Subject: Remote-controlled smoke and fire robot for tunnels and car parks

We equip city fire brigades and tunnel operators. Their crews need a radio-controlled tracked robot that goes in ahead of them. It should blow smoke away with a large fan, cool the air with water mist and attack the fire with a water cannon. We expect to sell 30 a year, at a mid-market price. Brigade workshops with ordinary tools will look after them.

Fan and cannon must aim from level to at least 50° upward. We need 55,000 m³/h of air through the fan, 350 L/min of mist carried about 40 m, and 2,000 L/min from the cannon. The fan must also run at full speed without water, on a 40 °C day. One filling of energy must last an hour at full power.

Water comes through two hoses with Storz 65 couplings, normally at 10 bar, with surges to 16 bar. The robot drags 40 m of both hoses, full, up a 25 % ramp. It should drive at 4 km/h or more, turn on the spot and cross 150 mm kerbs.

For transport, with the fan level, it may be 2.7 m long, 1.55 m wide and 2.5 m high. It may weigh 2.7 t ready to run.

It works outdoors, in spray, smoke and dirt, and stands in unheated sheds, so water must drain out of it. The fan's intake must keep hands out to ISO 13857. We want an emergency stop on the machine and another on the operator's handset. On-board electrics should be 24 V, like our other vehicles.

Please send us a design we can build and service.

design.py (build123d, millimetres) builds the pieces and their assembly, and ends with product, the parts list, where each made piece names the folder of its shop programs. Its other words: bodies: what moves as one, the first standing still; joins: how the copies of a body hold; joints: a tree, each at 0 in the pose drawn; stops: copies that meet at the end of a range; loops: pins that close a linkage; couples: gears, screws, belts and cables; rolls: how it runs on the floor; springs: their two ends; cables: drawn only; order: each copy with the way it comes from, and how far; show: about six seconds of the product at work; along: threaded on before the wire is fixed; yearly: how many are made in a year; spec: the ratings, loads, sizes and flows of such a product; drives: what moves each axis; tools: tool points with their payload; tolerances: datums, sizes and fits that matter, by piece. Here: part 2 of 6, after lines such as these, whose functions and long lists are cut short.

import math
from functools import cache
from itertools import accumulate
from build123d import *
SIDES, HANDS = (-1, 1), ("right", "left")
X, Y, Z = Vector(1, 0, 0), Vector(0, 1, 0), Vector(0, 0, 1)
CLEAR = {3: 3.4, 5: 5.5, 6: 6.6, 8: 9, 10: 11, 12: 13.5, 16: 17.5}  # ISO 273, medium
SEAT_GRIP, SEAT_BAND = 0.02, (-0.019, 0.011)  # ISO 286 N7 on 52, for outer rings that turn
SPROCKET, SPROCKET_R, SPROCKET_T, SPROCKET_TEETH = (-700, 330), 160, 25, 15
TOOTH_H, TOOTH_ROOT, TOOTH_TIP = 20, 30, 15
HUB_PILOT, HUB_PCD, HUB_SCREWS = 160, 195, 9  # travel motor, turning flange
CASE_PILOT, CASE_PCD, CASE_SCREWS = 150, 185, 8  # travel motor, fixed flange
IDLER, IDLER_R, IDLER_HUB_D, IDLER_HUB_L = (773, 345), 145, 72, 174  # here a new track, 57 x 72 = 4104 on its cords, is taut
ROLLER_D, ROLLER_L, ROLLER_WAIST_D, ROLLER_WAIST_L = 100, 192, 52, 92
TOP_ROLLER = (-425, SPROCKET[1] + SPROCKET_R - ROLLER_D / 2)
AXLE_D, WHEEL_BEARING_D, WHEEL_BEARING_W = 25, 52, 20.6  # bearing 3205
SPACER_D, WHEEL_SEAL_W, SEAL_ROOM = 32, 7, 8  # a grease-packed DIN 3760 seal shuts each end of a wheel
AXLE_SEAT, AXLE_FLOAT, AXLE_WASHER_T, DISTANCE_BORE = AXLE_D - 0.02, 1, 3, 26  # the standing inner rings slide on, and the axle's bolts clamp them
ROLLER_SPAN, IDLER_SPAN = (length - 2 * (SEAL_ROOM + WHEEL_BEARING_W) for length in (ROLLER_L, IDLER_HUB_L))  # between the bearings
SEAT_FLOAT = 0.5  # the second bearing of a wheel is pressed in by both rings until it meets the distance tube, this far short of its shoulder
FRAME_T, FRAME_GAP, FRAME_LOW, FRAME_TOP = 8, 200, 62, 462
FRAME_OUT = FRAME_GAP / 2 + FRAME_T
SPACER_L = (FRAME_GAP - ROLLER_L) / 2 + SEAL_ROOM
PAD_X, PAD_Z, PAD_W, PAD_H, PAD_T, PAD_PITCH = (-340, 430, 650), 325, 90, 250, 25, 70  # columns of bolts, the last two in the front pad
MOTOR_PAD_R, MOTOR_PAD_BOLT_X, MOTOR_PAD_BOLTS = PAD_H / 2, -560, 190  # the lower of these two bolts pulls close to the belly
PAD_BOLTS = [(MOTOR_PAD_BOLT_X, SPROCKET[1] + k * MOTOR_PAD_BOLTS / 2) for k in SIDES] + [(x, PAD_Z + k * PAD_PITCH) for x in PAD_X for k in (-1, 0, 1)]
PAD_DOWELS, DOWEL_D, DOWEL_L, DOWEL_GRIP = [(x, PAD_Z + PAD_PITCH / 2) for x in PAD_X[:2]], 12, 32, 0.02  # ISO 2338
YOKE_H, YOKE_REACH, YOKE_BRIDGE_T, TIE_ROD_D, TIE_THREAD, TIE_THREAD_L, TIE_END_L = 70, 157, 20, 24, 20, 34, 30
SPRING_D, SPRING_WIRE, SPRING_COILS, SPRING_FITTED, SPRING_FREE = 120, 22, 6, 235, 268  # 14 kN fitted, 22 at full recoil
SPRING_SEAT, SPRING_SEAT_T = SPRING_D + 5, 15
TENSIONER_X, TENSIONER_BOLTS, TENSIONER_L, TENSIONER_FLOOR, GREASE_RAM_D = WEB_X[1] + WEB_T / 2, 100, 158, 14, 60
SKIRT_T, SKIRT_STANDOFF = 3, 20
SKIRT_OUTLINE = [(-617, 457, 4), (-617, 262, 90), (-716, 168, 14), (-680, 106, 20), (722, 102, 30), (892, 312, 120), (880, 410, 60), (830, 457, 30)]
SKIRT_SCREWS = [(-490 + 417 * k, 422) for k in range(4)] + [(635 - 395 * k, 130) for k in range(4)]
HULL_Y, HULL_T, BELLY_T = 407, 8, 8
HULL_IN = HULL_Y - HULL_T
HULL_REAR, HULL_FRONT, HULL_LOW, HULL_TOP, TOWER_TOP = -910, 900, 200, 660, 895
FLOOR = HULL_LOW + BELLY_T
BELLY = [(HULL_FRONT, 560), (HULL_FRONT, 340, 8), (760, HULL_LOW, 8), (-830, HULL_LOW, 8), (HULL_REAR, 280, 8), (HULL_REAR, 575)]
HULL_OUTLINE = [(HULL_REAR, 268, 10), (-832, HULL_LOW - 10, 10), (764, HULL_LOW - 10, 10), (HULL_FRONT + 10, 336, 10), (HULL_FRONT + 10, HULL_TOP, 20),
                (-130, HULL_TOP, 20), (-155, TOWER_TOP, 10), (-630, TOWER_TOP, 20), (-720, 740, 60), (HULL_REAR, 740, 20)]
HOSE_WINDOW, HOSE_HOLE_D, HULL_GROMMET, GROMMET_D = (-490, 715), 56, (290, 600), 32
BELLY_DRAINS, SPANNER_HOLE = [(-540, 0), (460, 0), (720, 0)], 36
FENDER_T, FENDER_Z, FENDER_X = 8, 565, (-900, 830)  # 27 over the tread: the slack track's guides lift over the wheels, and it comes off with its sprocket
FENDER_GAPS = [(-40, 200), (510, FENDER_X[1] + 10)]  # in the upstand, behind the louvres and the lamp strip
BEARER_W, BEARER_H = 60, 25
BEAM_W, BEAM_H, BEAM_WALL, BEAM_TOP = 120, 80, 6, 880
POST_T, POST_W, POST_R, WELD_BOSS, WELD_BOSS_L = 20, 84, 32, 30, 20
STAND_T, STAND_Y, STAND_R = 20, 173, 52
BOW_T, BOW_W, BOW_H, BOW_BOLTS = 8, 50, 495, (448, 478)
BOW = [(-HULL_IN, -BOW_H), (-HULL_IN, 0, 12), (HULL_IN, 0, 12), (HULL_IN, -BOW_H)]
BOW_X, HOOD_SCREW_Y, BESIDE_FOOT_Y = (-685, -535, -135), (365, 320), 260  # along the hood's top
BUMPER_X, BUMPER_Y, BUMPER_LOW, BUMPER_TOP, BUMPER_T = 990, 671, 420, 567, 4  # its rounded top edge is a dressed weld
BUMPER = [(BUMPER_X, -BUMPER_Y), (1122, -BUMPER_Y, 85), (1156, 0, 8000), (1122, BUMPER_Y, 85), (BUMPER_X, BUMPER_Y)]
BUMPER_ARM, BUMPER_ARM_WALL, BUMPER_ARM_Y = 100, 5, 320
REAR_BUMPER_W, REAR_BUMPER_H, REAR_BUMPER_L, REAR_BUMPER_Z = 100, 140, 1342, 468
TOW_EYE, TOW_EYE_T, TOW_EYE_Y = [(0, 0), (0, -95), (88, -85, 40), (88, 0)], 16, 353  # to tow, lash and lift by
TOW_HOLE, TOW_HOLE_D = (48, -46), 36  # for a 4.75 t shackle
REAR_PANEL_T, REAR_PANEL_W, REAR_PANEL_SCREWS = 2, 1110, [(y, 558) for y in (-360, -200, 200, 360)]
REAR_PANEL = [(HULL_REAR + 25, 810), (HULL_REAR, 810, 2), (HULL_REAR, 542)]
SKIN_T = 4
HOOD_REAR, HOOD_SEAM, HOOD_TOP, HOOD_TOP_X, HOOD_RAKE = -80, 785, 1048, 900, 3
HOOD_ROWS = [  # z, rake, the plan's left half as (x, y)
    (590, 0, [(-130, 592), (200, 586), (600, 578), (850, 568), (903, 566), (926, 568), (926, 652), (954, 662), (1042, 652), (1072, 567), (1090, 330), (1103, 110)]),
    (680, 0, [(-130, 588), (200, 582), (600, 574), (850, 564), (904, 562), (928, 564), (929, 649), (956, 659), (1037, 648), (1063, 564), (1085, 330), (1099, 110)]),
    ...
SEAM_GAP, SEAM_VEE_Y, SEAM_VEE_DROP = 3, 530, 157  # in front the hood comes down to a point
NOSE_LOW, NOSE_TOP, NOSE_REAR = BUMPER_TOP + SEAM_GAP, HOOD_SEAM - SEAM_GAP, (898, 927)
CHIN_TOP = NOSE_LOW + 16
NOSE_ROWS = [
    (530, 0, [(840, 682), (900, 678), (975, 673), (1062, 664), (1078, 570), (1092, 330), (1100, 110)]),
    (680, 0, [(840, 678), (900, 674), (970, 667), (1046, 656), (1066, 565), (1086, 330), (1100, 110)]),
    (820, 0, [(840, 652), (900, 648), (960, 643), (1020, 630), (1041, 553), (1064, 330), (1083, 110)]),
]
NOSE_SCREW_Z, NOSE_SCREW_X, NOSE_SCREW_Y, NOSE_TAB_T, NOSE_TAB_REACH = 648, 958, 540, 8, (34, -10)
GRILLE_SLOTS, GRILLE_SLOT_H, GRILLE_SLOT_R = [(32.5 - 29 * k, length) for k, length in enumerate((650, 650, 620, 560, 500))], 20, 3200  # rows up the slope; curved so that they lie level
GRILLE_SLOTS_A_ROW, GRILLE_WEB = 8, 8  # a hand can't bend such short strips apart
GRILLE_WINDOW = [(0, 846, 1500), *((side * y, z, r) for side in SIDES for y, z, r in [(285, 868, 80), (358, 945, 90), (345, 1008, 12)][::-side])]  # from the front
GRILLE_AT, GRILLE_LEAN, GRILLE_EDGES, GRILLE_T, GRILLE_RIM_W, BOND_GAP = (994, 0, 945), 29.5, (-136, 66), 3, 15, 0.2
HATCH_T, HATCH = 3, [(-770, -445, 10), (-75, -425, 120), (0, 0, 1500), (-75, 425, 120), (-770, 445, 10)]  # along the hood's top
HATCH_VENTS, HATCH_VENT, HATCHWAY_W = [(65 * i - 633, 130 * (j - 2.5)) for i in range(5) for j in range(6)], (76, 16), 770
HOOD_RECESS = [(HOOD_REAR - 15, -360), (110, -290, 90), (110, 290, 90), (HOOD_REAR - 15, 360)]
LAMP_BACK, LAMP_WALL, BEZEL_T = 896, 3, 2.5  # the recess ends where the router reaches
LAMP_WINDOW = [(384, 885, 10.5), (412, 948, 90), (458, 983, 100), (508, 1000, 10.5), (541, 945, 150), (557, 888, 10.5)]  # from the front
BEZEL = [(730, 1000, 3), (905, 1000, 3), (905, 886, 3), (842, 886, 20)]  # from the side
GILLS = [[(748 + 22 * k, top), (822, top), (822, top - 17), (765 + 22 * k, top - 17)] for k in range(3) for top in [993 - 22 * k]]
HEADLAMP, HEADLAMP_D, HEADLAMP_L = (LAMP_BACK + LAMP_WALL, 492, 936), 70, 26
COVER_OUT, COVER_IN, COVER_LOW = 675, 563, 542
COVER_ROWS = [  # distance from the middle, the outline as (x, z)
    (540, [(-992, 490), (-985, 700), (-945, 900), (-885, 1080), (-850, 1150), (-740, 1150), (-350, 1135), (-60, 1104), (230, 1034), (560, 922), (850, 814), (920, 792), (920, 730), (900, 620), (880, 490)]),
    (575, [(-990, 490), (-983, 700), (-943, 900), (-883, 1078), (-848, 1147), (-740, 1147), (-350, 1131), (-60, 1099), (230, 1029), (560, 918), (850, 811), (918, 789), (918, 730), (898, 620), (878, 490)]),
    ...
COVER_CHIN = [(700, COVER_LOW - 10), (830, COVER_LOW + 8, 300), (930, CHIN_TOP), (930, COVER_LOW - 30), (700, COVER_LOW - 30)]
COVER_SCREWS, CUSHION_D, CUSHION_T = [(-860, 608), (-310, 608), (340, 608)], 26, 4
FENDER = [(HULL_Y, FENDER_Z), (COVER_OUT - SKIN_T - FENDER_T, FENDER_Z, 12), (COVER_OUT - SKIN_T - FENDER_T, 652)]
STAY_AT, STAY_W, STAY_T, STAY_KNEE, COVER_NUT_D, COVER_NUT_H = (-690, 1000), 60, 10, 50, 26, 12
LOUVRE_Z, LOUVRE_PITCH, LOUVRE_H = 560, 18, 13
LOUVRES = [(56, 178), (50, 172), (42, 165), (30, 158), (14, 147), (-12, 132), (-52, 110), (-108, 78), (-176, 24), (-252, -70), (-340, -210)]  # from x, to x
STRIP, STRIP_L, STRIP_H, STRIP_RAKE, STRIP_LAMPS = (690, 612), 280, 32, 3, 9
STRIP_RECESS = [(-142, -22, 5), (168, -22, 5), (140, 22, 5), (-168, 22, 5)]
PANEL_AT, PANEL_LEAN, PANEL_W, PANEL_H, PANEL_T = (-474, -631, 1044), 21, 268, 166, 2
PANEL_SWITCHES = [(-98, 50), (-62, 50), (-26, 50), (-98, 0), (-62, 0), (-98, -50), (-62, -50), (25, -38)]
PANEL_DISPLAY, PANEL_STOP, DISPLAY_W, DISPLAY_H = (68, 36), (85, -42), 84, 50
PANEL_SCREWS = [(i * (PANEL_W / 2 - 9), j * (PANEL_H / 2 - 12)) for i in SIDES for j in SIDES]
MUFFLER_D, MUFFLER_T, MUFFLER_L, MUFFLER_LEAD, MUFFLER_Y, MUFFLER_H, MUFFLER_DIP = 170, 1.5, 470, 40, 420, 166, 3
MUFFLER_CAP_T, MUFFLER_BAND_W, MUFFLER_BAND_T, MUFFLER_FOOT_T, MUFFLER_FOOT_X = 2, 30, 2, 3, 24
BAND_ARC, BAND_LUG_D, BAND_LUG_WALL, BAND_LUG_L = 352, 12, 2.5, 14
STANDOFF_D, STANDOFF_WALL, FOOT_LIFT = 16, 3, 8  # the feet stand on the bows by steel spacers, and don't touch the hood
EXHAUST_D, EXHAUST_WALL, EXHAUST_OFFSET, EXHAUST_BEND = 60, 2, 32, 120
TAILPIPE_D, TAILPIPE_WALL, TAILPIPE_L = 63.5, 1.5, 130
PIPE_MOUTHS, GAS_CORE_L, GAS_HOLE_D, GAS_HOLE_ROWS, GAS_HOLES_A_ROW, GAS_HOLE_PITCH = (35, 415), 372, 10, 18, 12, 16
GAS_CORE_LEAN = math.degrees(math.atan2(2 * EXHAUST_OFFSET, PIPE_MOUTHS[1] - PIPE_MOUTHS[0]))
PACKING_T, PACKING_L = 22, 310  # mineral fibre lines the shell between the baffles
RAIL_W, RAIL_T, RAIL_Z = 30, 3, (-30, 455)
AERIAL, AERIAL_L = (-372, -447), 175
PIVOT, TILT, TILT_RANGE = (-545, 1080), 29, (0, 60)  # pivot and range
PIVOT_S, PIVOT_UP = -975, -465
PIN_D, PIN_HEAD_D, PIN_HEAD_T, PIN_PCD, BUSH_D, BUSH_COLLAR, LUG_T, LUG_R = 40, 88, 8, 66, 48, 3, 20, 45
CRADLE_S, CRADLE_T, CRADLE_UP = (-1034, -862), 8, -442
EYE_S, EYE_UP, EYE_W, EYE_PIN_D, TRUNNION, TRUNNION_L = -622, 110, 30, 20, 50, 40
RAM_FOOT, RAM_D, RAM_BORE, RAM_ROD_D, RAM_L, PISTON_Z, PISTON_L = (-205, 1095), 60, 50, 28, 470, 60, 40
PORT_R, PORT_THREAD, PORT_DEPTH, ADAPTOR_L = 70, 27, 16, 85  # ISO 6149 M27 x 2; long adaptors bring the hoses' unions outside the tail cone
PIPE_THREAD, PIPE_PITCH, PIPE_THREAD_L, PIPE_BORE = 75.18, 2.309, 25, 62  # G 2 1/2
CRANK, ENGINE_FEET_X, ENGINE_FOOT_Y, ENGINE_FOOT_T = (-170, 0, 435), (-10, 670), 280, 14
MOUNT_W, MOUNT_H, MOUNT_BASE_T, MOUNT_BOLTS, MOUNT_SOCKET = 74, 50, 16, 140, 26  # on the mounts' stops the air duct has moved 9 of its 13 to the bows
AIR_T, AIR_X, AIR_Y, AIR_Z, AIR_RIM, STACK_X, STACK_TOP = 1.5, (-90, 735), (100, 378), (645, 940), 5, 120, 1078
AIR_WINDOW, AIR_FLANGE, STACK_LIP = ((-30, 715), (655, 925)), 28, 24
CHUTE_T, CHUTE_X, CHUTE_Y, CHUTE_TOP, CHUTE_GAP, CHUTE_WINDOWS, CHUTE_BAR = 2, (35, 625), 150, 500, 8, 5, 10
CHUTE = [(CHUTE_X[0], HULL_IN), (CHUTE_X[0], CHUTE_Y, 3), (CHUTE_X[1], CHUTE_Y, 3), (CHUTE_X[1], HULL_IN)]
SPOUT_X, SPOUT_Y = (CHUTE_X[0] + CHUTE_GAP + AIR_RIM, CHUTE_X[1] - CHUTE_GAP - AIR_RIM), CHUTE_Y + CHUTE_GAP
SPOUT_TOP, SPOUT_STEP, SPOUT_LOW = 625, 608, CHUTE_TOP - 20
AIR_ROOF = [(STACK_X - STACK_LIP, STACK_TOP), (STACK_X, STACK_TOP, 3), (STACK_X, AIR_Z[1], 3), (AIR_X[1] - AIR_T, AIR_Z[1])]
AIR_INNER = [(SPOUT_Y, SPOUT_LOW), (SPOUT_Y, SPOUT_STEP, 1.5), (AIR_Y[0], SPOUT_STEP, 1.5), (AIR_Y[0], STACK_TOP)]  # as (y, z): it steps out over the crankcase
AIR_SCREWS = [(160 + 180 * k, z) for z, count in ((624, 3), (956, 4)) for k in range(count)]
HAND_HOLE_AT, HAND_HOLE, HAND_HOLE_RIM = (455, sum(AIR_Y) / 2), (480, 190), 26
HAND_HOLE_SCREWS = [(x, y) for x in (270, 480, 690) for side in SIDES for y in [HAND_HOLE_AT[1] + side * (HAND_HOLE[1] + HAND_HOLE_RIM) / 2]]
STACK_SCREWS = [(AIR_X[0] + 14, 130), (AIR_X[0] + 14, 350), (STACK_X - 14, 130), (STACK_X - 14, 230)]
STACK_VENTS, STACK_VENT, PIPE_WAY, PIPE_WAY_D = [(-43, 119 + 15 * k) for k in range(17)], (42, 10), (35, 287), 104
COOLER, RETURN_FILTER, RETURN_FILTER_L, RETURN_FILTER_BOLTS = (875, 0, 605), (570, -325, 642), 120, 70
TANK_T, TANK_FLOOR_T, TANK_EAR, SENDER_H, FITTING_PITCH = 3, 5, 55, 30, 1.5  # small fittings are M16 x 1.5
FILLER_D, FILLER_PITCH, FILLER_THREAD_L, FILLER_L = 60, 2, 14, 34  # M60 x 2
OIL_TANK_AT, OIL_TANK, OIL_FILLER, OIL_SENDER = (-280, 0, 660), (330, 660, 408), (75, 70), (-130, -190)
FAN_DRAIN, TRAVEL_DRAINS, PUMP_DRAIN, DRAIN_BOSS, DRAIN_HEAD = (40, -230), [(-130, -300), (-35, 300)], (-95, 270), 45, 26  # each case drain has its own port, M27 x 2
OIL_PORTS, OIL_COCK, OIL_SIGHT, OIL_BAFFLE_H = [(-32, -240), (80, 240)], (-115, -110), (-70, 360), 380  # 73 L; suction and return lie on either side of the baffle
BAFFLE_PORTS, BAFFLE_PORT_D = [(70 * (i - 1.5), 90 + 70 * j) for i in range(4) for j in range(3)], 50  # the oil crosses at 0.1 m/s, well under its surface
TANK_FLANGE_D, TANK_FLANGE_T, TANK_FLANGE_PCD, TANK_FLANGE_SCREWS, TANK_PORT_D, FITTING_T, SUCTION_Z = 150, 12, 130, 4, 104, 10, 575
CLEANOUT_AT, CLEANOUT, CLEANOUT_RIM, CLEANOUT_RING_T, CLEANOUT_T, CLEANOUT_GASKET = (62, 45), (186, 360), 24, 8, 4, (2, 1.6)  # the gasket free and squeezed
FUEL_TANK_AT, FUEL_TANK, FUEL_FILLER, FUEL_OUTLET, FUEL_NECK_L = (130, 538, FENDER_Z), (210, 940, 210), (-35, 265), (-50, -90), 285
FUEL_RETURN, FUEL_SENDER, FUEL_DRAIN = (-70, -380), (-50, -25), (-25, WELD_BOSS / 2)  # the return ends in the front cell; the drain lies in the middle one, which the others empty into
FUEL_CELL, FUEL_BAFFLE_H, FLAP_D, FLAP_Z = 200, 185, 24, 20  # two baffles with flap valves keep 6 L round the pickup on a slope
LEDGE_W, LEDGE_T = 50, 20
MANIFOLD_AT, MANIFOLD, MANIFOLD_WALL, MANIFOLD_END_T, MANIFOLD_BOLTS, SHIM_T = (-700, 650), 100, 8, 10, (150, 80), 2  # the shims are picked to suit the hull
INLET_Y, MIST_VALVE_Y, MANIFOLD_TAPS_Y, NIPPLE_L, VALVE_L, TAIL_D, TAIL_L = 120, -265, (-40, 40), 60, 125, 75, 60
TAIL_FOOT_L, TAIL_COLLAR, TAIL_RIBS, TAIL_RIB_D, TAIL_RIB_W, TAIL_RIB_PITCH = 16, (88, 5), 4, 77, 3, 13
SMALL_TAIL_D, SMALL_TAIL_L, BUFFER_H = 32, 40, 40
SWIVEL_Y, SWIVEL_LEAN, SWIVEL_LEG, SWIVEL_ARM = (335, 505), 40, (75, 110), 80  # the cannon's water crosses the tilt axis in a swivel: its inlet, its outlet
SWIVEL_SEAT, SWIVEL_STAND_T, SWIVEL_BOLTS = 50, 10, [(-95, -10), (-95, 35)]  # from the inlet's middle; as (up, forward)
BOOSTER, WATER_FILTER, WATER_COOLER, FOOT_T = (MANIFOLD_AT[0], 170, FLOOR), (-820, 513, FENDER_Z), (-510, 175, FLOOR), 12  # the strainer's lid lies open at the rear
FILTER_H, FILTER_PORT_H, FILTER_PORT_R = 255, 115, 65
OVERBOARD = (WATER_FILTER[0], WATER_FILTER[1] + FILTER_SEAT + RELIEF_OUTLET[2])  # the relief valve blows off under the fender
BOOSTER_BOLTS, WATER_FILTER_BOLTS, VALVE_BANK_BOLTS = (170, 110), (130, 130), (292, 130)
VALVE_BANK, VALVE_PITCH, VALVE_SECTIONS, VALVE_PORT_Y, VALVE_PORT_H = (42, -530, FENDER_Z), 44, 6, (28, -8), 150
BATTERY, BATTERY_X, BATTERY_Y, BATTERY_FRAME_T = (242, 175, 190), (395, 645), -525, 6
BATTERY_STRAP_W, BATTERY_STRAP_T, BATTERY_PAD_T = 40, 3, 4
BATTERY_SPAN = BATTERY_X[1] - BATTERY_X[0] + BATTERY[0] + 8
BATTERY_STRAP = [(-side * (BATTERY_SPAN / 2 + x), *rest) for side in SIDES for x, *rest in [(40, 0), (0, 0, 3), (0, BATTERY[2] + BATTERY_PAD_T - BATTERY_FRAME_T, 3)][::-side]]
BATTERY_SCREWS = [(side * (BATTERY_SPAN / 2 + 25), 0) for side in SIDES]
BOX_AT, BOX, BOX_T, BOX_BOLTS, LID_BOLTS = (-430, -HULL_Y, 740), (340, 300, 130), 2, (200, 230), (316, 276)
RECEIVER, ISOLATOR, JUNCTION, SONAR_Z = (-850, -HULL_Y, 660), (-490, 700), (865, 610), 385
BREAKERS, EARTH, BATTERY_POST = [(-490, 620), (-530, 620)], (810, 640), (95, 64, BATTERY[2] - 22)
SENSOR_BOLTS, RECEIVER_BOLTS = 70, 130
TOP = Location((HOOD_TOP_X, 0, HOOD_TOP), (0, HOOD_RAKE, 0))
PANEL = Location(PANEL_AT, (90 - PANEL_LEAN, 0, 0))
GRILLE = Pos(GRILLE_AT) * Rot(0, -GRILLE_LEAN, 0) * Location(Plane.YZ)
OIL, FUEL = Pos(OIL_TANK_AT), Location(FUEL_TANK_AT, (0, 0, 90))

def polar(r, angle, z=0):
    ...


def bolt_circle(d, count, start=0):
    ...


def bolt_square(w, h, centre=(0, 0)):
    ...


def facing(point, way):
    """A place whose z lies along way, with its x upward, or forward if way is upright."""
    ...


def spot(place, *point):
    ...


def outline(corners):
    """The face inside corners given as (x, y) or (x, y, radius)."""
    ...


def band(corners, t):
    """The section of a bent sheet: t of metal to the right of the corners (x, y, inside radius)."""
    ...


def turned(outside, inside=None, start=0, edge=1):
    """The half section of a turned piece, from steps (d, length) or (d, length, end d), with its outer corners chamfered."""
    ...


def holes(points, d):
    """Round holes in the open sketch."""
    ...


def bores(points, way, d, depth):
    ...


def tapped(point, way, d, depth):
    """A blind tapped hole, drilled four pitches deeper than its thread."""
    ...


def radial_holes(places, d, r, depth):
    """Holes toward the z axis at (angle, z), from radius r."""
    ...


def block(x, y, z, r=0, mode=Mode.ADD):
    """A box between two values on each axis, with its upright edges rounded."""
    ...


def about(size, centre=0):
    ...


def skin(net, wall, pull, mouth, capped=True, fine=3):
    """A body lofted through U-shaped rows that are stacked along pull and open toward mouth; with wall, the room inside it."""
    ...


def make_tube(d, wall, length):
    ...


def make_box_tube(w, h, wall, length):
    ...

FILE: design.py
def make_motor_pad():
    """Takes the track's pull on the overhung motor into the hull."""
    rear, front, (low, high) = SPROCKET[0] - MOTOR_PAD_R, PAD_X[0] + PAD_W / 2, about(2 * MOTOR_PAD_R, SPROCKET[1])
    with BuildPart() as pad:
        with BuildSketch(Plane.XZ):
            add(outline([(rear, low, MOTOR_PAD_R - 5), (front, low, 15), (front, high, 15), (rear, high, MOTOR_PAD_R - 5)]))
            holes([bolt for bolt in PAD_BOLTS if bolt[0] < front], 16)
            holes(PAD_DOWELS[:1], DOWEL_D - DOWEL_GRIP)
            holes([TOP_ROLLER], 70)  # room for a spanner
            with Locations(SPROCKET):
                holes([(0, 0)], CASE_PILOT + 2)
                holes(bolt_circle(CASE_PCD, CASE_SCREWS), CLEAR[12])
        extrude(amount=PAD_T / 2, both=True)
    return pad.part


def wheel_bore(span):
    """Two seats for a seal and a 3205. The first one's shoulder touches its outer ring, and places the wheel."""
    seat, depth = WHEEL_BEARING_D - SEAT_GRIP, SEAL_ROOM + WHEEL_BEARING_W
    return [(seat, depth), (44, 3), (SPACER_D + 1.5, span - 6), (44, 3 - SEAT_FLOAT), (seat, depth + SEAT_FLOAT)]


def make_roller():
    tread = (ROLLER_D, (ROLLER_L - ROLLER_WAIST_L) / 2)
    with BuildPart() as roller:
        revolve(turned([tread, (ROLLER_WAIST_D, ROLLER_WAIST_L), tread], wheel_bore(ROLLER_SPAN), -ROLLER_L / 2), Axis.Z)
    return roller.part


def make_axle():
    with BuildPart() as axle:
        revolve(turned([(AXLE_SEAT, 2 * FRAME_OUT)], start=-FRAME_OUT), Axis.Z)
        for end in SIDES:
            tapped((0, 0, end * FRAME_OUT), Z * -end, 12, 25)
    return axle.part


def make_bearing_spacer(length=SPACER_L):
    """A ring on an axle: a seal runs on it, or it slides in a frame plate."""
    with BuildPart() as spacer:
        revolve(turned([(SPACER_D, length)], [(AXLE_D + 0.05, length)], edge=0.5), Axis.Z)
    return spacer.part


def make_distance_tube(span):
    with BuildPart() as tube:
        revolve(turned([(SPACER_D, span)], [(DISTANCE_BORE, span)], -span / 2, 0.3), Axis.Z)
    return tube.part


def make_idler_hub():
    with BuildPart() as hub:
        revolve(turned([(IDLER_HUB_D, IDLER_HUB_L)], wheel_bore(IDLER_SPAN), -IDLER_HUB_L / 2), Axis.Z)
    return hub.part


def make_idler_wheel():
    with BuildPart() as wheel:
        with BuildSketch():
            Circle(IDLER_R)
            holes([(0, 0)], IDLER_HUB_D + 0.3)
            holes(bolt_circle(182, 6), 54)
        extrude(amount=SPROCKET_T / 2, both=True)
    return wheel.part


def make_yoke_arm():
    with BuildPart() as arm:
        with BuildSketch(Plane.XZ):
            add(outline([(-YOKE_REACH, -YOKE_H / 2), (YOKE_H / 2, -YOKE_H / 2, 30), (YOKE_H / 2, YOKE_H / 2, 30), (-YOKE_REACH, YOKE_H / 2)]))
            holes([(0, 0)], AXLE_D + 0.3)
        extrude(amount=FRAME_T / 2, both=True)
    return arm.part


def make_yoke_bridge():
    with BuildPart() as bridge:
        with BuildSketch(Plane.YZ):
            Rectangle(FRAME_GAP - 2 * AXLE_FLOAT, SPRING_SEAT)
            holes([(0, 0)], TIE_ROD_D + 0.3)
        extrude(amount=YOKE_BRIDGE_T)
    return bridge.part


def make_tie_rod():
    """Its nut cages the spring between yoke and seat."""
    reach = YOKE_BRIDGE_T + SPRING_FITTED + SPRING_SEAT_T
    with BuildPart() as rod:
        revolve(turned([(TIE_ROD_D, reach + TIE_END_L - TIE_THREAD_L - 6), (TIE_THREAD - 4, 6), (TIE_THREAD, TIE_THREAD_L)], start=-reach, edge=0.5), Axis.Z)
    return rod.part


def make_spring_seat():
    with BuildPart() as seat:
        revolve(turned([(SPRING_SEAT, SPRING_SEAT_T + 8), (SPRING_D - 2 * SPRING_WIRE - 4, 30)], [(GREASE_RAM_D - 0.08, 8), (TIE_ROD_D + 0.5, SPRING_SEAT_T + 30)], -8, 0.5), Axis.Z)
    return seat.part


def jacking_holes():
    return bolt_circle(HUB_PCD, 3, 180 / HUB_SCREWS)


def make_sprocket():
    tooth = outline([(SPROCKET_R - 4, -TOOTH_ROOT / 2 - 1), (SPROCKET_R + TOOTH_H, -TOOTH_TIP / 2, 5), (SPROCKET_R + TOOTH_H, TOOTH_TIP / 2, 5), (SPROCKET_R - 4, TOOTH_ROOT / 2 + 1)])
    with BuildPart() as sprocket:
        with BuildSketch():
            Circle(SPROCKET_R)
            with PolarLocations(0, SPROCKET_TEETH):
                add(tooth)
            holes([(0, 0)], HUB_PILOT)
            holes(jacking_holes(), 8)
            holes(bolt_circle(HUB_PCD, HUB_SCREWS), CLEAR[12])
        extrude(amount=SPROCKET_T / 2, both=True)
    return sprocket.part


def make_track_cover():
    with BuildPart() as cover:
        with BuildSketch(Plane.XZ):
            add(outline(SKIRT_OUTLINE))
            holes(SKIRT_SCREWS, CLEAR[8])
        extrude(amount=SKIRT_T / 2, both=True)
    return cover.part


# ---------------------------------------------------------------- Hull and bumpers
def bow_bolts():
    return [(p.X, p.Z) for x in BOW_X for down in BOW_BOLTS for p in [spot(TOP, x, 0, -SKIN_T - down)]]


def tank_bolts(size):
    return bolt_square(size[0] - 60, size[1] + TANK_EAR + 20)


def mount_bolts():
    return [(0, y) for side in SIDES for y in about(MOUNT_BOLTS, side * ENGINE_FOOT_Y)]


def return_filter_bolts():
    return [(x, RETURN_FILTER[2]) for x in about(RETURN_FILTER_BOLTS, RETURN_FILTER[0])]


def make_hull_side():
    with BuildPart() as side:
        with BuildSketch(Plane.XZ):
            add(outline(HULL_OUTLINE))
            holes([SPROCKET], CASE_PCD + 30)  # the motor's screws and ports are reached from inside
            holes(PAD_BOLTS, CLEAR[16])
            holes(PAD_DOWELS[:1], DOWEL_D + 0.2)
            with Locations(PAD_DOWELS[1]):
                SlotOverall(DOWEL_D + 4, DOWEL_D + 0.2, mode=Mode.SUBTRACT)
            holes([HULL_GROMMET], GROMMET_D)
            holes([(WATER_FILTER[0], FENDER_Z + FILTER_PORT_H)], HOSE_HOLE_D)
            holes(bow_bolts() + return_filter_bolts(), CLEAR[8])
            holes(bolt_square(*MANIFOLD_BOLTS, MANIFOLD_AT), CLEAR[10])
            holes([*bolt_square(*BOX_BOLTS, BOX_AT[::2]), EARTH], 8)
            holes([(RECEIVER[0], z) for z in about(RECEIVER_BOLTS, RECEIVER[2])], 6)
            holes([(JUNCTION[0], z) for z in about(SENSOR_BOLTS, JUNCTION[1])], 6)
            with Locations(HOSE_WINDOW):
                RectangleRounded(120, 130, 30, mode=Mode.SUBTRACT)
        extrude(amount=HULL_T / 2, both=True)
    return side.part


def make_belly():
    with BuildPart() as belly:
        extrude(Plane.XZ * band(BELLY, BELLY_T), HULL_IN, both=True)
        bores([(*p, HULL_LOW) for p in bolt_square(*BOOSTER_BOLTS, BOOSTER) + bolt_square(*WATER_FILTER_BOLTS, WATER_COOLER)], Z, 8, BELLY_T)
        bores([(*p, HULL_LOW) for p in BELLY_DRAINS], Z, 30, BELLY_T)
        bores([(*p[:2], HULL_LOW) for p in (BOOSTER, WATER_COOLER)], Z, SPANNER_HOLE, BELLY_T)  # round the drain valves
        bores([(x, y, HULL_LOW) for x in ENGINE_FEET_X for _, y in mount_bolts()], Z, SPANNER_HOLE, BELLY_T)  # the power pack is unscrewed from below
        pitch = (CHUTE_X[1] - CHUTE_X[0]) / CHUTE_WINDOWS
        with BuildSketch(Plane.XY.offset(HULL_LOW)):  # the cooling air's way out
            with Locations((sum(CHUTE_X) / 2, (CHUTE_Y + HULL_IN - CHUTE_BAR / 2) / 2)), GridLocations(pitch, 0, CHUTE_WINDOWS, 1):
                RectangleRounded(pitch - CHUTE_BAR, HULL_IN - CHUTE_Y - 1.5 * CHUTE_BAR, 12)
        extrude(amount=BELLY_T, mode=Mode.SUBTRACT)
        bores([(HULL_REAR, *p) for p in REAR_PANEL_SCREWS], X, 8, BELLY_T)
        bores([(HULL_FRONT, 0, SONAR_Z)], -X, 18, BELLY_T)
    return belly.part


def make_fender(side):
    """The right one carries valve bank and batteries, the left one fuel tank and water filter."""
    right = bolt_square(*VALVE_BANK_BOLTS, VALVE_BANK) + [(x + sum(BATTERY_X) / 2, BATTERY_Y) for x, _ in BATTERY_SCREWS]
    left = bolt_square(*WATER_FILTER_BOLTS, WATER_FILTER) + [tuple(spot(FUEL, *p))[:2] for p in tank_bolts(FUEL_TANK)]
    seats = [(*p, FENDER_Z) for p in (right if side < 0 else left)]
    with BuildPart() as fender:
        extrude(Plane((FENDER_X[0], 0, 0), x_dir=Y * side, z_dir=X * side) * band(FENDER, FENDER_T), FENDER_X[1] - FENDER_X[0], dir=X)
        bores(seats, -Z, 8, FENDER_T)
        bores([(x, side * COVER_OUT, z) for x, z in COVER_SCREWS], Y * -side, 8, 20)
        if side < 0:  # a driver's way to the control box
            bores([(x, -COVER_OUT, z) for bolts in (BOX_BOLTS, LID_BOLTS) for x, z in bolt_square(*bolts, BOX_AT[::2])[::2]], Y, 14, 20)
        else:
            bores([WATER_FILTER], -Z, SPANNER_HOLE, FENDER_T)  # round the drain valve
            bores([(*OVERBOARD, FENDER_Z)], -Z, SMALL_TAIL_D + 0.3, FENDER_T)
        for gap in FENDER_GAPS:
            block(gap, about(54, side * COVER_OUT), about(200, FENDER_Z), 2, Mode.SUBTRACT)
    return fender.part


def make_bearer():
    with BuildPart() as bearer:
        with BuildSketch():
            Rectangle(BEARER_W, 2 * HULL_IN)
            holes([(0, side * ENGINE_FOOT_Y) for side in SIDES], 12)  # for the oil cooler
            holes(mount_bolts(), CLEAR[12])
        extrude(amount=-BEARER_H)
    return bearer.part


def make_tank_ledge():
    with BuildPart() as ledge:
        with BuildSketch():
            Rectangle(OIL_TANK[0], LEDGE_W)
            holes([(x, y - HULL_IN + LEDGE_W / 2) for x, y in tank_bolts(OIL_TANK) if y > 0], 8)
        extrude(amount=-LEDGE_T)
    return ledge.part


def make_pivot_beam():
    with BuildPart() as beam:
        add(make_box_tube(BEAM_W, BEAM_H, BEAM_WALL, 2 * HULL_IN))
        bores([(0, y, BEAM_H / 2) for y in about(SENSOR_BOLTS)], -Z, 6, BEAM_WALL)
    return beam.part


def make_pivot_stand():
    foot = BEAM_TOP - PIVOT[1]
    with BuildPart() as stand:
        with BuildSketch(Plane.XZ):
            add(outline([(-STAND_R, foot), (STAND_R, foot), (STAND_R, STAND_R, STAND_R - 2), (-STAND_R, STAND_R, STAND_R - 2)]))
            holes([(0, 0)], PIN_D)
            holes(bolt_circle(PIN_PCD, 3, 90), 8)
        extrude(amount=STAND_T / 2, both=True)
    return stand.part


def make_cylinder_post():
    foot = FENDER_Z - RAM_FOOT[1]
    with BuildPart() as post:
        with BuildSketch(Plane.XZ):
            add(outline([(-POST_W / 2, foot), (POST_W / 2, foot), (POST_R, POST_R, POST_R - 2), (-POST_R, POST_R, POST_R - 2)]))
            holes([(0, 0)], EYE_PIN_D)
        extrude(amount=POST_T / 2, both=True)
    return post.part


def make_weld_boss(size=WELD_BOSS, thread=16):
    with BuildPart() as boss:
        with BuildSketch():
            Rectangle(size, size)
            holes([(0, 0)], thread)
        extrude(amount=WELD_BOSS_L)
    return boss.part


def make_hood_bow():
    with BuildPart() as bow:
        extrude(Plane.YZ * band(BOW, BOW_T), BOW_W / 2, both=True)
        for side in SIDES:
            bores([(0, side * y, 0) for y in (*HOOD_SCREW_Y, BESIDE_FOOT_Y, 0)], -Z, 8, BOW_T)
            bores([(0, side * HULL_IN, -down) for down in BOW_BOLTS], Y * -side, 8, BOW_T)
    return bow.part


def make_bumper_face():
    with BuildPart() as face:
        extrude(band(BUMPER, BUMPER_T), BUMPER_TOP - BUMPER_LOW)
    return face.part


def make_bumper_deck():
    with BuildPart() as deck:
        with BuildSketch():
            add(outline(BUMPER))
            holes([(BUMPER_X + 40, side * BUMPER_ARM_Y) for side in SIDES], 20)  # drains
        extrude(amount=BUMPER_T)
    return deck.part


def make_bumper_back():
    with BuildPart() as back:
        with BuildSketch(Plane.YZ):
            Rectangle(2 * BUMPER_Y - 2, BUMPER_TOP - BUMPER_LOW - 2 * BUMPER_T)
            holes([(side * BUMPER_ARM_Y, 0) for side in SIDES], 20)  # vents of the arms
        extrude(amount=BUMPER_T)
    return back.part


def make_bumper_cap():
    with BuildPart() as cap:
        with BuildSketch(Plane.XZ):
            RectangleRounded(REAR_BUMPER_W, REAR_BUMPER_H, 1.5 * BUMPER_T)
            holes([(0, 10 - REAR_BUMPER_H / 2)], 7)  # drain
        extrude(amount=BUMPER_T / 2, both=True)
    return cap.part


def make_towing_eye():
    with BuildPart() as eye:
        with BuildSketch(Plane.XZ):
            add(outline(TOW_EYE))
            holes([TOW_HOLE], TOW_HOLE_D)
        extrude(amount=TOW_EYE_T / 2, both=True)
    return eye.part


def nose_tabs():
    return [facing(point - way * (SKIN_T + CUSHION_T + NOSE_TAB_T / 2), way * math.copysign(1, point.Y)) for point, way in nose_screws()]


def make_nose_tab(front):
    seat, reach = Plane(nose_tabs()[front]), NOSE_TAB_REACH[front]
    foot = (BUMPER_TOP - seat.origin.Z + abs(seat.z_dir.Z) * NOSE_TAB_T / 2) / seat.x_dir.Z
    with BuildPart() as tab:
        with BuildSketch():
            add(outline([(foot, reach), (-12, -14, 10), (13, -14, 10), (13, 14, 10), (foot + 40, reach + 21, 10), (foot, reach + 20)]))
            holes([(0, 0)], 8)
        extrude(amount=NOSE_TAB_T / 2, both=True)
    return tab.part


def make_rear_panel():
    with BuildPart() as panel:
        extrude(Plane.XZ * band(REAR_PANEL, REAR_PANEL_T), REAR_PANEL_W / 2, both=True)
        with BuildSketch(Plane.YZ.offset(HULL_REAR)):
            for points, d in (([(y, MANIFOLD_AT[1]) for y in (-INLET_Y, INLET_Y)], 132), (REAR_PANEL_SCREWS, CLEAR[8]), ([ISOLATOR], 22.3), (BREAKERS, 12.2)):
                with Locations(*points):
                    Circle(d / 2)
            with Locations((0, 760)), GridLocations(130, 22, 6, 3):
                SlotOverall(110, 10)
        extrude(amount=-REAR_PANEL_T, mode=Mode.SUBTRACT)
    return panel.part


def make_battery_frame():
    with BuildPart() as frame:
        with BuildSketch():
            RectangleRounded(BATTERY_SPAN + 80, BATTERY[1] + 24, 10)
            holes(BATTERY_SCREWS, CLEAR[8])
            with GridLocations(BATTERY_X[1] - BATTERY_X[0], 0, 2, 1):
                RectangleRounded(BATTERY[0] + 0.6, BATTERY[1] + 0.6, 5, mode=Mode.SUBTRACT)
        extrude(amount=-BATTERY_FRAME_T)
    return frame.part


def make_battery_strap():
    with BuildPart() as strap:
        extrude(Plane.XZ * band(BATTERY_STRAP, BATTERY_STRAP_T), BATTERY_STRAP_W / 2, both=True)
        bores(BATTERY_SCREWS, Z, CLEAR[8], BATTERY_STRAP_T)
    return strap.part


# ---------------------------------------------------------------- Tanks and water manifold
def tank_section(size):
    return [(-size[1] / 2, 0), (-size[1] / 2, size[2], 2 * TANK_T), (size[1] / 2, size[2], 2 * TANK_T), (size[1] / 2, 0)]


def make_oil_tank_shell():
    top = OIL_TANK[2]
    with BuildPart() as shell:
        extrude(Plane.YZ * band(tank_section(OIL_TANK), TANK_T), OIL_TANK[0] / 2, both=True)
        block(*(about(size - 2 * CLEANOUT_RIM, at) for size, at in zip(CLEANOUT, CLEANOUT_AT)), (top - TANK_T, top), 10, Mode.SUBTRACT)
        bores([(*FAN_DRAIN, top)], -Z, PORT_THREAD + 1, TANK_T)
        bores([(OIL_SIGHT[0], -OIL_TANK[1] / 2, OIL_SIGHT[1])], Y, CLEAR[16], TANK_T)
    return shell.part


def make_fuel_tank_shell():
    with BuildPart() as shell:
        extrude(Plane.YZ * band(tank_section(FUEL_TANK), TANK_T), FUEL_TANK[0] / 2, both=True)
        bores([(*FUEL_FILLER, FUEL_TANK[2])], -Z, FILLER_D - 8, TANK_T)
        bores([(*p, FUEL_TANK[2]) for p in (FUEL_OUTLET, FUEL_RETURN, FUEL_SENDER)], -Z, CLEAR[16], TANK_T)
    return shell.part


def make_tank_side(size, drain=None):
    half, high = size[1] / 2 - TANK_T, size[2] - TANK_T
    with BuildPart() as side:
        with BuildSketch(Plane.YZ):
            add(outline([(-half, 0), (half, 0), (half, high, 2 * TANK_T), (-half, high, 2 * TANK_T)]))
            if drain:
                holes([drain], CLEAR[16])
        extrude(amount=TANK_T / 2, both=True)
    return side.part


def make_tank_floor(size, ported=False):
    with BuildPart() as floor:
        with BuildSketch():
            RectangleRounded(size[0] + 10, size[1] + 2 * TANK_EAR, 10)
            holes(tank_bolts(size), CLEAR[8])
            if ported:
                holes(OIL_PORTS, TANK_PORT_D)
                holes([OIL_COCK, OIL_SENDER], CLEAR[16])
                holes([*TRAVEL_DRAINS, PUMP_DRAIN], PORT_THREAD + 1)
        extrude(amount=TANK_FLOOR_T)
    return floor.part


def make_baffle(size, high, ported=False):
    """The hole at its foot takes a flap valve in the fuel tank, and lets the oil tank drain."""
    with BuildPart() as baffle:
        with BuildSketch(Plane.XZ):
            Rectangle(size[0] - 6 * TANK_T, high, align=(Align.CENTER, Align.MIN))
            holes([(0, FLAP_Z)], FLAP_D)
            if ported:
                holes(BAFFLE_PORTS, BAFFLE_PORT_D)
        extrude(amount=TANK_T / 2, both=True)
    return baffle.part


def flange_bolts():
    return bolt_circle(TANK_FLANGE_PCD, TANK_FLANGE_SCREWS, 45)


def make_tank_flange():
    with BuildPart() as flange:
        with BuildSketch():
            Circle(TANK_FLANGE_D / 2)
            holes([(0, 0)], TANK_PORT_D)
            holes(flange_bolts(), 8)
        extrude(amount=TANK_FLANGE_T)
    return flange.part


def cleanout_screws():
    w, h = (size - CLEANOUT_RIM for size in CLEANOUT)
    return bolt_square(w, h, CLEANOUT_AT) + bolt_square(w, h / 3, CLEANOUT_AT) + [(CLEANOUT_AT[0], y) for y in about(h, CLEANOUT_AT[1])]


def make_cleanout_frame(t, screw_d):
    """The ring round the oil tank's hand hole, and its gasket."""
    with BuildPart() as frame:
        with BuildSketch():
            with Locations(CLEANOUT_AT):
                RectangleRounded(*CLEANOUT, 8)
                RectangleRounded(*(size - 2 * CLEANOUT_RIM for size in CLEANOUT), 10, mode=Mode.SUBTRACT)
            holes(cleanout_screws(), screw_d)
        extrude(amount=t)
    return frame.part


def make_cleanout_cover():
    with BuildPart() as cover:
        with BuildSketch():
            with Locations(CLEANOUT_AT):
                RectangleRounded(*CLEANOUT, 8)
            holes([OIL_FILLER], FILLER_D - 8)
            holes(cleanout_screws(), CLEAR[6])
        extrude(amount=CLEANOUT_T)
    return cover.part


def make_filler_neck():
    steps = [(FILLER_D + 4, FILLER_L - FILLER_THREAD_L - 6), (FILLER_D - 3.2, 6), (FILLER_D, FILLER_THREAD_L)]
    with BuildPart() as neck:
        revolve(turned(steps, [(FILLER_D - 10, FILLER_L)], edge=0.5), Axis.Z)
    return neck.part


def make_manifold():
    with BuildPart() as manifold:
        add(make_box_tube(MANIFOLD, MANIFOLD, MANIFOLD_WALL, 2 * (HULL_IN - SHIM_T - MANIFOLD_END_T)))
        bores([(0, side * INLET_Y, 0) for side in SIDES], -X, PIPE_BORE, MANIFOLD)
        bores([(0, MIST_VALVE_Y, 0)], -Z, PIPE_BORE, MANIFOLD)
        bores([(0, SWIVEL_Y[0], 0)], Z, PIPE_BORE, MANIFOLD)
        bores([(0, y, 0) for y in MANIFOLD_TAPS_Y], -Z, 16, MANIFOLD)
    return manifold.part


def make_manifold_end(t=MANIFOLD_END_T, screw_d=10):
    with BuildPart() as end:
        with BuildSketch(Plane.XZ):
            RectangleRounded(MANIFOLD_BOLTS[0] + 30, MANIFOLD + 24, 10)
            holes(bolt_square(*MANIFOLD_BOLTS), screw_d)
        extrude(amount=t / 2, both=True)
    return end.part


def pipe_thread():
    """Relief and male thread G 2 1/2."""
    return [(PIPE_THREAD - 4, 6), (PIPE_THREAD, PIPE_THREAD_L - 6)]


def make_nipple():
    with BuildPart() as nipple:
        revolve(turned([(78, NIPPLE_L - PIPE_THREAD_L), *pipe_thread()], [(PIPE_BORE, NIPPLE_L)]), Axis.Z)
    return nipple.part

def make_hose_tail():
    """For a 75 hose and a bolted safety clamp to EN 14420-3, which hooks behind the collar and squeezes the hose onto the ribs."""
    ribs = [(TAIL_D, TAIL_RIB_PITCH - TAIL_RIB_W), (TAIL_RIB_D, TAIL_RIB_W)] * TAIL_RIBS
    steps = [(TAIL_D + 3, TAIL_FOOT_L), TAIL_COLLAR, *ribs, (TAIL_RIB_D, TAIL_L - TAIL_RIBS * TAIL_RIB_PITCH, TAIL_D - 3)]
    with BuildPart() as tail:
        revolve(turned(steps, [(PIPE_BORE, sum(step[1] for step in steps))]), Axis.Z)
    return tail.part


def make_swivel_stand():
    (up, rear), (_, front) = SWIVEL_BOLTS
    with BuildPart() as stand:
        with BuildSketch():
            add(outline([(BEAM_TOP - PIVOT[1], rear - 15), (up + 20, rear - 15, 10), (up + 20, front + 15, 10), (BEAM_TOP - PIVOT[1], front + 15)]))
            holes(SWIVEL_BOLTS, 10)
        extrude(amount=-SWIVEL_STAND_T)
    return stand.part


def make_swivel_stay():
    """Takes the swivel's outlet round with the duct, by a rubber buffer that bears what the two axes differ."""
    up, out = PIVOT_UP + SWIVEL_ARM, -SWIVEL_Y[1]
    with BuildPart() as stay:
        with BuildSketch():
            add(outline([(up - 30, -190), (up - 30, out - 36, 25), (up + 36, out - 36, 25), (up + 36, -245), (up, -190)]))
            holes([(up, out)], CLEAR[12])
        extrude(amount=-CRADLE_T)
    return stay.part


# ---------------------------------------------------------------- The engine's air duct
def air_duct_outline(top_rim):
    rear, front, stack, high = AIR_X[0] - AIR_RIM, AIR_X[1] + AIR_RIM, STACK_X + AIR_RIM, AIR_Z[1] + top_rim
    first, last, knee, low = SPOUT_X[0] - AIR_RIM, SPOUT_X[1] + AIR_RIM, SPOUT_TOP - AIR_RIM, AIR_Z[0] - AIR_RIM
    return outline([(rear, low, 5), (first, knee, 5), (first, SPOUT_LOW, 3), (last, SPOUT_LOW, 3), (last, knee, 5), (front, low, 5),
                    (front, high, 5), (stack, high, 5), (stack, STACK_TOP, 3), (rear, STACK_TOP, 3)])


def make_inner_air_duct_wall():
    """Screwed to the engine's outlet frame."""
    with BuildPart() as wall:
        extrude(Plane.YZ * band(AIR_INNER, AIR_T), HULL_FRONT, both=True)
        with BuildSketch(Plane.XZ):
            add(air_duct_outline(AIR_FLANGE))
            holes(AIR_SCREWS, CLEAR[8])
            with Locations(tuple(sum(span) / 2 for span in AIR_WINDOW)):
                RectangleRounded(*(end - start for start, end in AIR_WINDOW), 15, mode=Mode.SUBTRACT)
        extrude(amount=-AIR_Y[1], mode=Mode.INTERSECT)
    return wall.part


def make_outer_air_duct_wall():
    with BuildPart() as wall:
        with BuildSketch(Plane.XZ):
            add(air_duct_outline(AIR_RIM))
            holes([(x, z) for x, z in AIR_SCREWS if z < AIR_Z[0]], 16)  # a driver's way to the lower screws
        extrude(amount=AIR_T / 2, both=True)
    return wall.part


def make_air_duct_floor(section):
    """It falls toward the spout."""
    with BuildPart() as floor:
        extrude(Plane.XZ.offset(-AIR_Y[0] - AIR_T) * band(section, AIR_T), AIR_Y[1] - AIR_Y[0] - 2 * AIR_T, dir=Y)
        block(AIR_X, (0, SPOUT_Y + AIR_T), (SPOUT_LOW, SPOUT_STEP + 2 * AIR_T), mode=Mode.SUBTRACT)
        bores([(*p, STACK_TOP) for p in STACK_SCREWS], -Z, CLEAR[6], AIR_T)
    return floor.part


def make_air_duct_roof():
    with BuildPart() as roof:
        extrude(Plane.XZ.offset(-AIR_Y[0] - AIR_T) * band(AIR_ROOF, AIR_T), AIR_Y[1] - AIR_Y[0] - 2 * AIR_T, dir=Y)
        bores([(*p, STACK_TOP) for p in STACK_SCREWS] + [(*p, AIR_Z[1]) for p in HAND_HOLE_SCREWS], -Z, CLEAR[6], AIR_T)
        block(*(about(size, at) for size, at in zip(HAND_HOLE, HAND_HOLE_AT)), AIR_Z, 15, Mode.SUBTRACT)
    return roof.part


def make_air_duct_cover():
    """Over the hand hole to turbocharger, cooling fins and the duct's lower screws."""
    with BuildPart() as cover:
        with BuildSketch():
            with Locations(HAND_HOLE_AT):
                RectangleRounded(*(size + 2 * HAND_HOLE_RIM for size in HAND_HOLE), 15)
            holes(HAND_HOLE_SCREWS, CLEAR[6])
        extrude(amount=AIR_T)
    return cover.part


def make_stack_lid():
    """Unscrewed, it slides up the pipe and bares the exhaust's clamp."""
    with BuildPart() as lid:
        with BuildSketch():
            with Locations(((AIR_X[0] + STACK_X) / 2, sum(AIR_Y) / 2)):
                RectangleRounded(STACK_X - AIR_X[0], AIR_Y[1] - AIR_Y[0], 4)
            holes(STACK_SCREWS, CLEAR[6])
            holes([PIPE_WAY], PIPE_WAY_D)
            with Locations(*STACK_VENTS):
                SlotOverall(*STACK_VENT, mode=Mode.SUBTRACT)
        extrude(amount=AIR_T)
    return lid.part


def make_air_chute():
    """The hull's side is its fourth wall."""
    with BuildPart() as chute:
        extrude(band(CHUTE, CHUTE_T), CHUTE_TOP - FLOOR)
    return chute.part


# ---------------------------------------------------------------- Bodywork
def plan_net(rows):
    return [[Vector(x, side * y, z + (HOOD_TOP_X - x) * math.tan(math.radians(rake))) for side in SIDES for x, y in half[::-side]] for z, rake, half in rows]


@cache
def hood_body(wall=0):
    return skin(plan_net(HOOD_ROWS), wall, Z, -X)


@cache
def nose_body(wall=0):
    return skin(plan_net(NOSE_ROWS), wall, Z, -X, capped=False)


@cache
def cover_body(wall=0):
    return skin([[Vector(x, -y, z) for x, z in row] for y, row in COVER_ROWS], wall, -Y, -Z)


def hood_screws():
    """As (x, y) on the hood's top: those through the hatch, and those through the muffler's feet."""
    feet = [(x, y) for x in BOW_X[1:] for y in HOOD_SCREW_Y]
    return [(x, BESIDE_FOOT_Y if (x, y) in feet else y) for x in BOW_X for y in (-HOOD_SCREW_Y[0], 0, HOOD_SCREW_Y[0])], feet


@cache
def nose_screws():
    """Where each screw meets the nose's skin, and the way out."""
    rays = [ray for side in SIDES for ray in ((Vector(NOSE_SCREW_X, 0, NOSE_SCREW_Z), Y * side), (Vector(BUMPER_X, side * NOSE_SCREW_Y, NOSE_SCREW_Z), X))]
    return [max(nose_body().find_intersection_points(Axis(start, way)), key=lambda hit: way.dot(hit[0])) for start, way in rays]


def seam_waste(z, beyond, out=COVER_OUT):
    """What is cut off hood or nose, seen from the front: from their seam, whose level part lies at z, up or down to beyond."""
    half = [(SEAM_VEE_Y, z, 60), (out, z, 12), (out, beyond, 12)]
    return outline([(0, z - SEAM_VEE_DROP, 20), *((side * y, *rest) for side in SIDES for y, *rest in half[::-side])])


def hood_openings():
    """The hood's windows by the side that they are cut from: a plane inside the skin, and the sketch on it."""
    with BuildSketch() as top:
        add(outline(HOOD_RECESS))
        with Locations((STACK_X + 11, sum(AIR_Y) / 2)):  # round the air duct's stack
            RectangleRounded(STACK_X - HOOD_REAR + 40, AIR_Y[1] - AIR_Y[0] + 30, 12, align=(Align.MAX, Align.CENTER))
        for rear, front in zip(BOW_X, BOW_X[1:]):  # hatchways
            with Locations((spot(TOP, (rear + front) / 2).X, 0)):
                RectangleRounded(front - rear - BOW_W + 4, HATCHWAY_W, 15)
        for screws, d in zip((*hood_screws(), [AERIAL]), (CLEAR[10], STANDOFF_D + 8, 16.8)):
            with Locations(*[(spot(TOP, x, y).X, y) for x, y in screws]):
                Circle(d / 2)
    with BuildSketch() as front:
        add(outline(GRILLE_WINDOW))
        for side in SIDES:
            add(outline([(side * y, z, r) for y, z, r in LAMP_WINDOW]))
    return {"top": (Plane.XY.offset(HOOD_TOP - 20), top.sketch), "front": (Plane.YZ.offset(LAMP_BACK), front.sketch)}


def make_hood():
    with BuildPart() as hood:
        add(hood_body())
        add(hood_body(SKIN_T), mode=Mode.SUBTRACT)
        split(bisect_by=Plane.YZ.offset(HOOD_REAR))
        for plane, sketch in hood_openings().values():
            extrude(plane * sketch, 250, dir=plane.z_dir, mode=Mode.SUBTRACT)
        extrude(Plane.YZ * seam_waste(HOOD_SEAM, NOSE_LOW), 2 * BUMPER_X, both=True, mode=Mode.SUBTRACT)
    return hood.part


def grille_openings():
    with BuildSketch() as slots:
        for up, length in GRILLE_SLOTS:
            pitch = (length + GRILLE_WEB) / GRILLE_SLOTS_A_ROW
            angles = [math.degrees((k - (GRILLE_SLOTS_A_ROW - 1) / 2) * pitch / GRILLE_SLOT_R) for k in range(GRILLE_SLOTS_A_ROW)]
            with Locations(*[Location(Y * (up + GRILLE_SLOT_R) + polar(GRILLE_SLOT_R, angle - 90), (0, 0, angle)) for angle in angles]):
                SlotOverall(pitch - GRILLE_WEB, GRILLE_SLOT_H)
    return {"front": (Plane.XY, slots.sketch)}


def make_grille():
    """Bonded behind the hood's window."""
    with BuildPart() as grille:
        block(about(2 * COVER_OUT), GRILLE_EDGES, (0, 100))
        add(GRILLE.inverse() * hood_body(SKIN_T + BOND_GAP), mode=Mode.INTERSECT)
        add(GRILLE.inverse() * hood_body(SKIN_T + BOND_GAP + GRILLE_T), mode=Mode.SUBTRACT)
        extrude(grille_openings()["front"][1], 100, dir=Z, mode=Mode.SUBTRACT)
    return grille.part


def make_grille_rim():
    window = outline(GRILLE_WINDOW).outer_wire()
    with BuildPart() as rim:
        extrude(Plane.YZ.offset(LAMP_BACK) * Face(window.offset_2d(GRILLE_RIM_W), [window]), 250, dir=X)
        add(hood_body(-BOND_GAP - GRILLE_T), mode=Mode.INTERSECT)
        add(hood_body(-BOND_GAP), mode=Mode.SUBTRACT)
    return rim.part


def make_engine_hatch():
    through, feet = hood_screws()
    with BuildPart() as hatch:
        with BuildSketch():
            add(outline(HATCH))
            holes(through, CLEAR[8])
            with Locations(*HATCH_VENTS):
                SlotOverall(*HATCH_VENT, rotation=90, mode=Mode.SUBTRACT)
            with Locations(*[(x, y + 88) for x, y in feet[1::2]]):  # notches, so that it slides out from under the muffler
                RectangleRounded(STANDOFF_D + 8, 200, 10, mode=Mode.SUBTRACT)
        extrude(amount=HATCH_T)
    return hatch.part


def make_nose():
    with BuildPart() as nose:
        add(nose_body())
        with BuildSketch(Plane.XZ):
            add(outline([(NOSE_REAR[0], NOSE_LOW), (2 * BUMPER_X, NOSE_LOW), (2 * BUMPER_X, NOSE_TOP), (NOSE_REAR[1], NOSE_TOP), (NOSE_REAR[0], CHIN_TOP)]))
        extrude(amount=2 * COVER_OUT, both=True, mode=Mode.INTERSECT)
        add(nose_body(SKIN_T), mode=Mode.SUBTRACT)
        extrude(Plane.YZ * seam_waste(NOSE_TOP, HOOD_TOP), 2 * BUMPER_X, dir=X, mode=Mode.SUBTRACT)
        for point, way in nose_screws():
            bores([point + way * SKIN_T], -way, CLEAR[10], 3 * SKIN_T)
    return nose.part


def panel_outline(play=0):
    """The control panel's housing, seen from the side."""
    w, h = PANEL_W + 2 * play, PANEL_H * math.cos(math.radians(PANEL_LEAN)) + 2 * play
    return outline([(PANEL_AT[0] + i * w / 2, PANEL_AT[2] + j * h / 2, 6 + play) for i, j in ((-1, -1), (1, -1), (1, 1), (-1, 1))])


def cover_openings(side):
    with BuildSketch() as windows:
        add(outline(COVER_CHIN))
        with Locations(*COVER_SCREWS):
            SlotOverall(16, CLEAR[8] + 1)  # room for the skin to grow
        for k, (start, end) in enumerate(LOUVRES):
            with Locations(((start + end) / 2, LOUVRE_Z + k * LOUVRE_PITCH)):
                SlotOverall(end - start, LOUVRE_H)
        with Locations(STRIP):
            add(outline(STRIP_RECESS), rotation=STRIP_RAKE)
        if side < 0:
            add(panel_outline(0.15))
    sketch = windows.sketch if side < 0 else windows.sketch.mirror(Plane.YZ)
    return {"outside": (Plane((0, side * (COVER_IN - 10), 0), x_dir=X * -side, z_dir=Y * side), sketch)}


def make_side_cover(side):
    plane, sketch = cover_openings(side)["outside"]
    with BuildPart() as cover:
        add(cover_body())
        add(cover_body(SKIN_T), mode=Mode.SUBTRACT)
        split(bisect_by=Plane.XY.offset(COVER_LOW))
        split(bisect_by=Plane.XZ.offset(COVER_IN))
        if side > 0:
            mirror(about=Plane.XZ, mode=Mode.REPLACE)
        extrude(plane * sketch, 200, dir=plane.z_dir, mode=Mode.SUBTRACT)
    return cover.part


@cache
def stay_seat():
    """Where the right cover's nut is bonded to its inside, and the way inward."""
    point, way = min(cover_body(SKIN_T).find_intersection_points(Axis((STAY_AT[0], 0, STAY_AT[1]), -Y)), key=lambda hit: hit[0].Y)
    return point - way * 0.2, -Vector(0, way.Y, way.Z).normalized()


def stay_section():
    point, way = stay_seat()
    face, along = point + way * COVER_NUT_H, X.cross(way)
    knee, top = face - along * STAY_KNEE, face + along * 18
    return [(knee.Y, FENDER_Z), (knee.Y, knee.Z, 1.5 * STAY_T), (top.Y, top.Z)]


def make_cover_stay():
    point, way = stay_seat()
    with BuildPart() as stay:
        extrude(Plane.YZ * band(stay_section(), STAY_T), STAY_W / 2, both=True)
        bores([(0, point.Y, point.Z)], way, CLEAR[10], COVER_NUT_H + STAY_T + 1)
    return stay.part


def make_lamp_housing(side):
    back, rim = Plane.YZ.offset(LAMP_BACK + 0.1), outline(LAMP_WINDOW).outer_wire()
    with BuildPart() as housing:
        with BuildSketch(Plane.XZ.offset(-COVER_OUT)):
            add(outline(BEZEL))
            add([outline(gill) for gill in GILLS], mode=Mode.SUBTRACT)
        extrude(amount=200)
        add(hood_body(-0.4), mode=Mode.SUBTRACT)
        extrude(back * Face(rim.offset_2d(-0.15)), 200, dir=X)
        extrude(Plane.YZ.offset(HEADLAMP[0]) * Face(rim.offset_2d(-LAMP_WALL)), 200, dir=X, mode=Mode.SUBTRACT)
        add(hood_body(-BEZEL_T), mode=Mode.INTERSECT)
        bores([HEADLAMP], -X, 16.2, LAMP_WALL)  # takes the lamp's stem and lead
        if side < 0:
            mirror(about=Plane.XZ, mode=Mode.REPLACE)
    return housing.part


def make_panel_housing():
    back = Plane.XZ.offset(COVER_IN + 8)
    with BuildPart() as housing:
        with BuildSketch(back):
            add(panel_outline())
            add(panel_outline(-3), mode=Mode.SUBTRACT)
            with Locations(*[(p.X, p.Z) for screw in PANEL_SCREWS for p in [spot(PANEL, *screw)]]):
                RectangleRounded(14, 19, 4)
        extrude(amount=120)
        split(bisect_by=Plane(PANEL), keep=Keep.BOTTOM)
        with BuildSketch(Plane(PANEL)):
            with Locations(*PANEL_SCREWS):
                Circle(1.15)
        extrude(amount=-10, mode=Mode.SUBTRACT)
    return housing.part


def make_control_panel():
    with BuildPart() as panel:
        with BuildSketch():
            RectangleRounded(PANEL_W, PANEL_H, 6)
            holes(PANEL_SCREWS, CLEAR[3])
            holes(PANEL_SWITCHES, 12.2)
            holes([PANEL_STOP], 22.3)  # IEC 60947-5-1, 22 mm
            with Locations(PANEL_DISPLAY):
                RectangleRounded(DISPLAY_W - 7.7, DISPLAY_H - 7.7, 1, mode=Mode.SUBTRACT)
        extrude(amount=PANEL_T)
    return panel.part


# ---------------------------------------------------------------- Muffler
def make_muffler_cap(pipe_d):
    with BuildPart() as cap:
        with BuildSketch():
            Circle(MUFFLER_D / 2 - MUFFLER_T - 0.1)
            holes([(EXHAUST_OFFSET, 0)], pipe_d + 0.3)
        extrude(amount=MUFFLER_CAP_T / 2, both=True)
    return cap.part


def baffle_stations():
    return about(PACKING_L + 2 * MUFFLER_CAP_T, sum(PIPE_MOUTHS) / 2)


def make_muffler_baffle():
    """Carries one end of the slanting core."""
    with BuildPart() as baffle:
        with BuildSketch():
            Circle(MUFFLER_D / 2 - MUFFLER_T - 0.1)
            with Locations(((PACKING_L / 2 + MUFFLER_CAP_T) * math.tan(math.radians(GAS_CORE_LEAN)), 0)):
                SlotOverall(TAILPIPE_D + 1.6, TAILPIPE_D + 0.3, mode=Mode.SUBTRACT)
        extrude(amount=MUFFLER_CAP_T / 2, both=True)
    return baffle.part


def gas_holes():
    """As (angle, z), clear of the core's seam."""
    return [(360 * (j + 0.5) / GAS_HOLES_A_ROW, GAS_CORE_L / 2 + GAS_HOLE_PITCH * (k - (GAS_HOLE_ROWS - 1) / 2)) for k in range(GAS_HOLE_ROWS) for j in range(GAS_HOLES_A_ROW)]


def make_muffler_core():
    with BuildPart() as core:
        add(make_tube(TAILPIPE_D, TAILPIPE_WALL, GAS_CORE_L))
        radial_holes(gas_holes(), GAS_HOLE_D, TAILPIPE_D / 2 + 1, 4)
    return core.part


def make_muffler_rail():
    with BuildPart() as rail:
        with BuildSketch(Plane.YZ):
            with Locations((0, sum(RAIL_Z) / 2)):
                RectangleRounded(RAIL_W, RAIL_Z[1] - RAIL_Z[0], 6)
        extrude(amount=-RAIL_T)
    return rail.part


def make_muffler_band():
    return make_arc_strip(MUFFLER_D / 2, MUFFLER_BAND_T, BAND_ARC, about(MUFFLER_BAND_W))
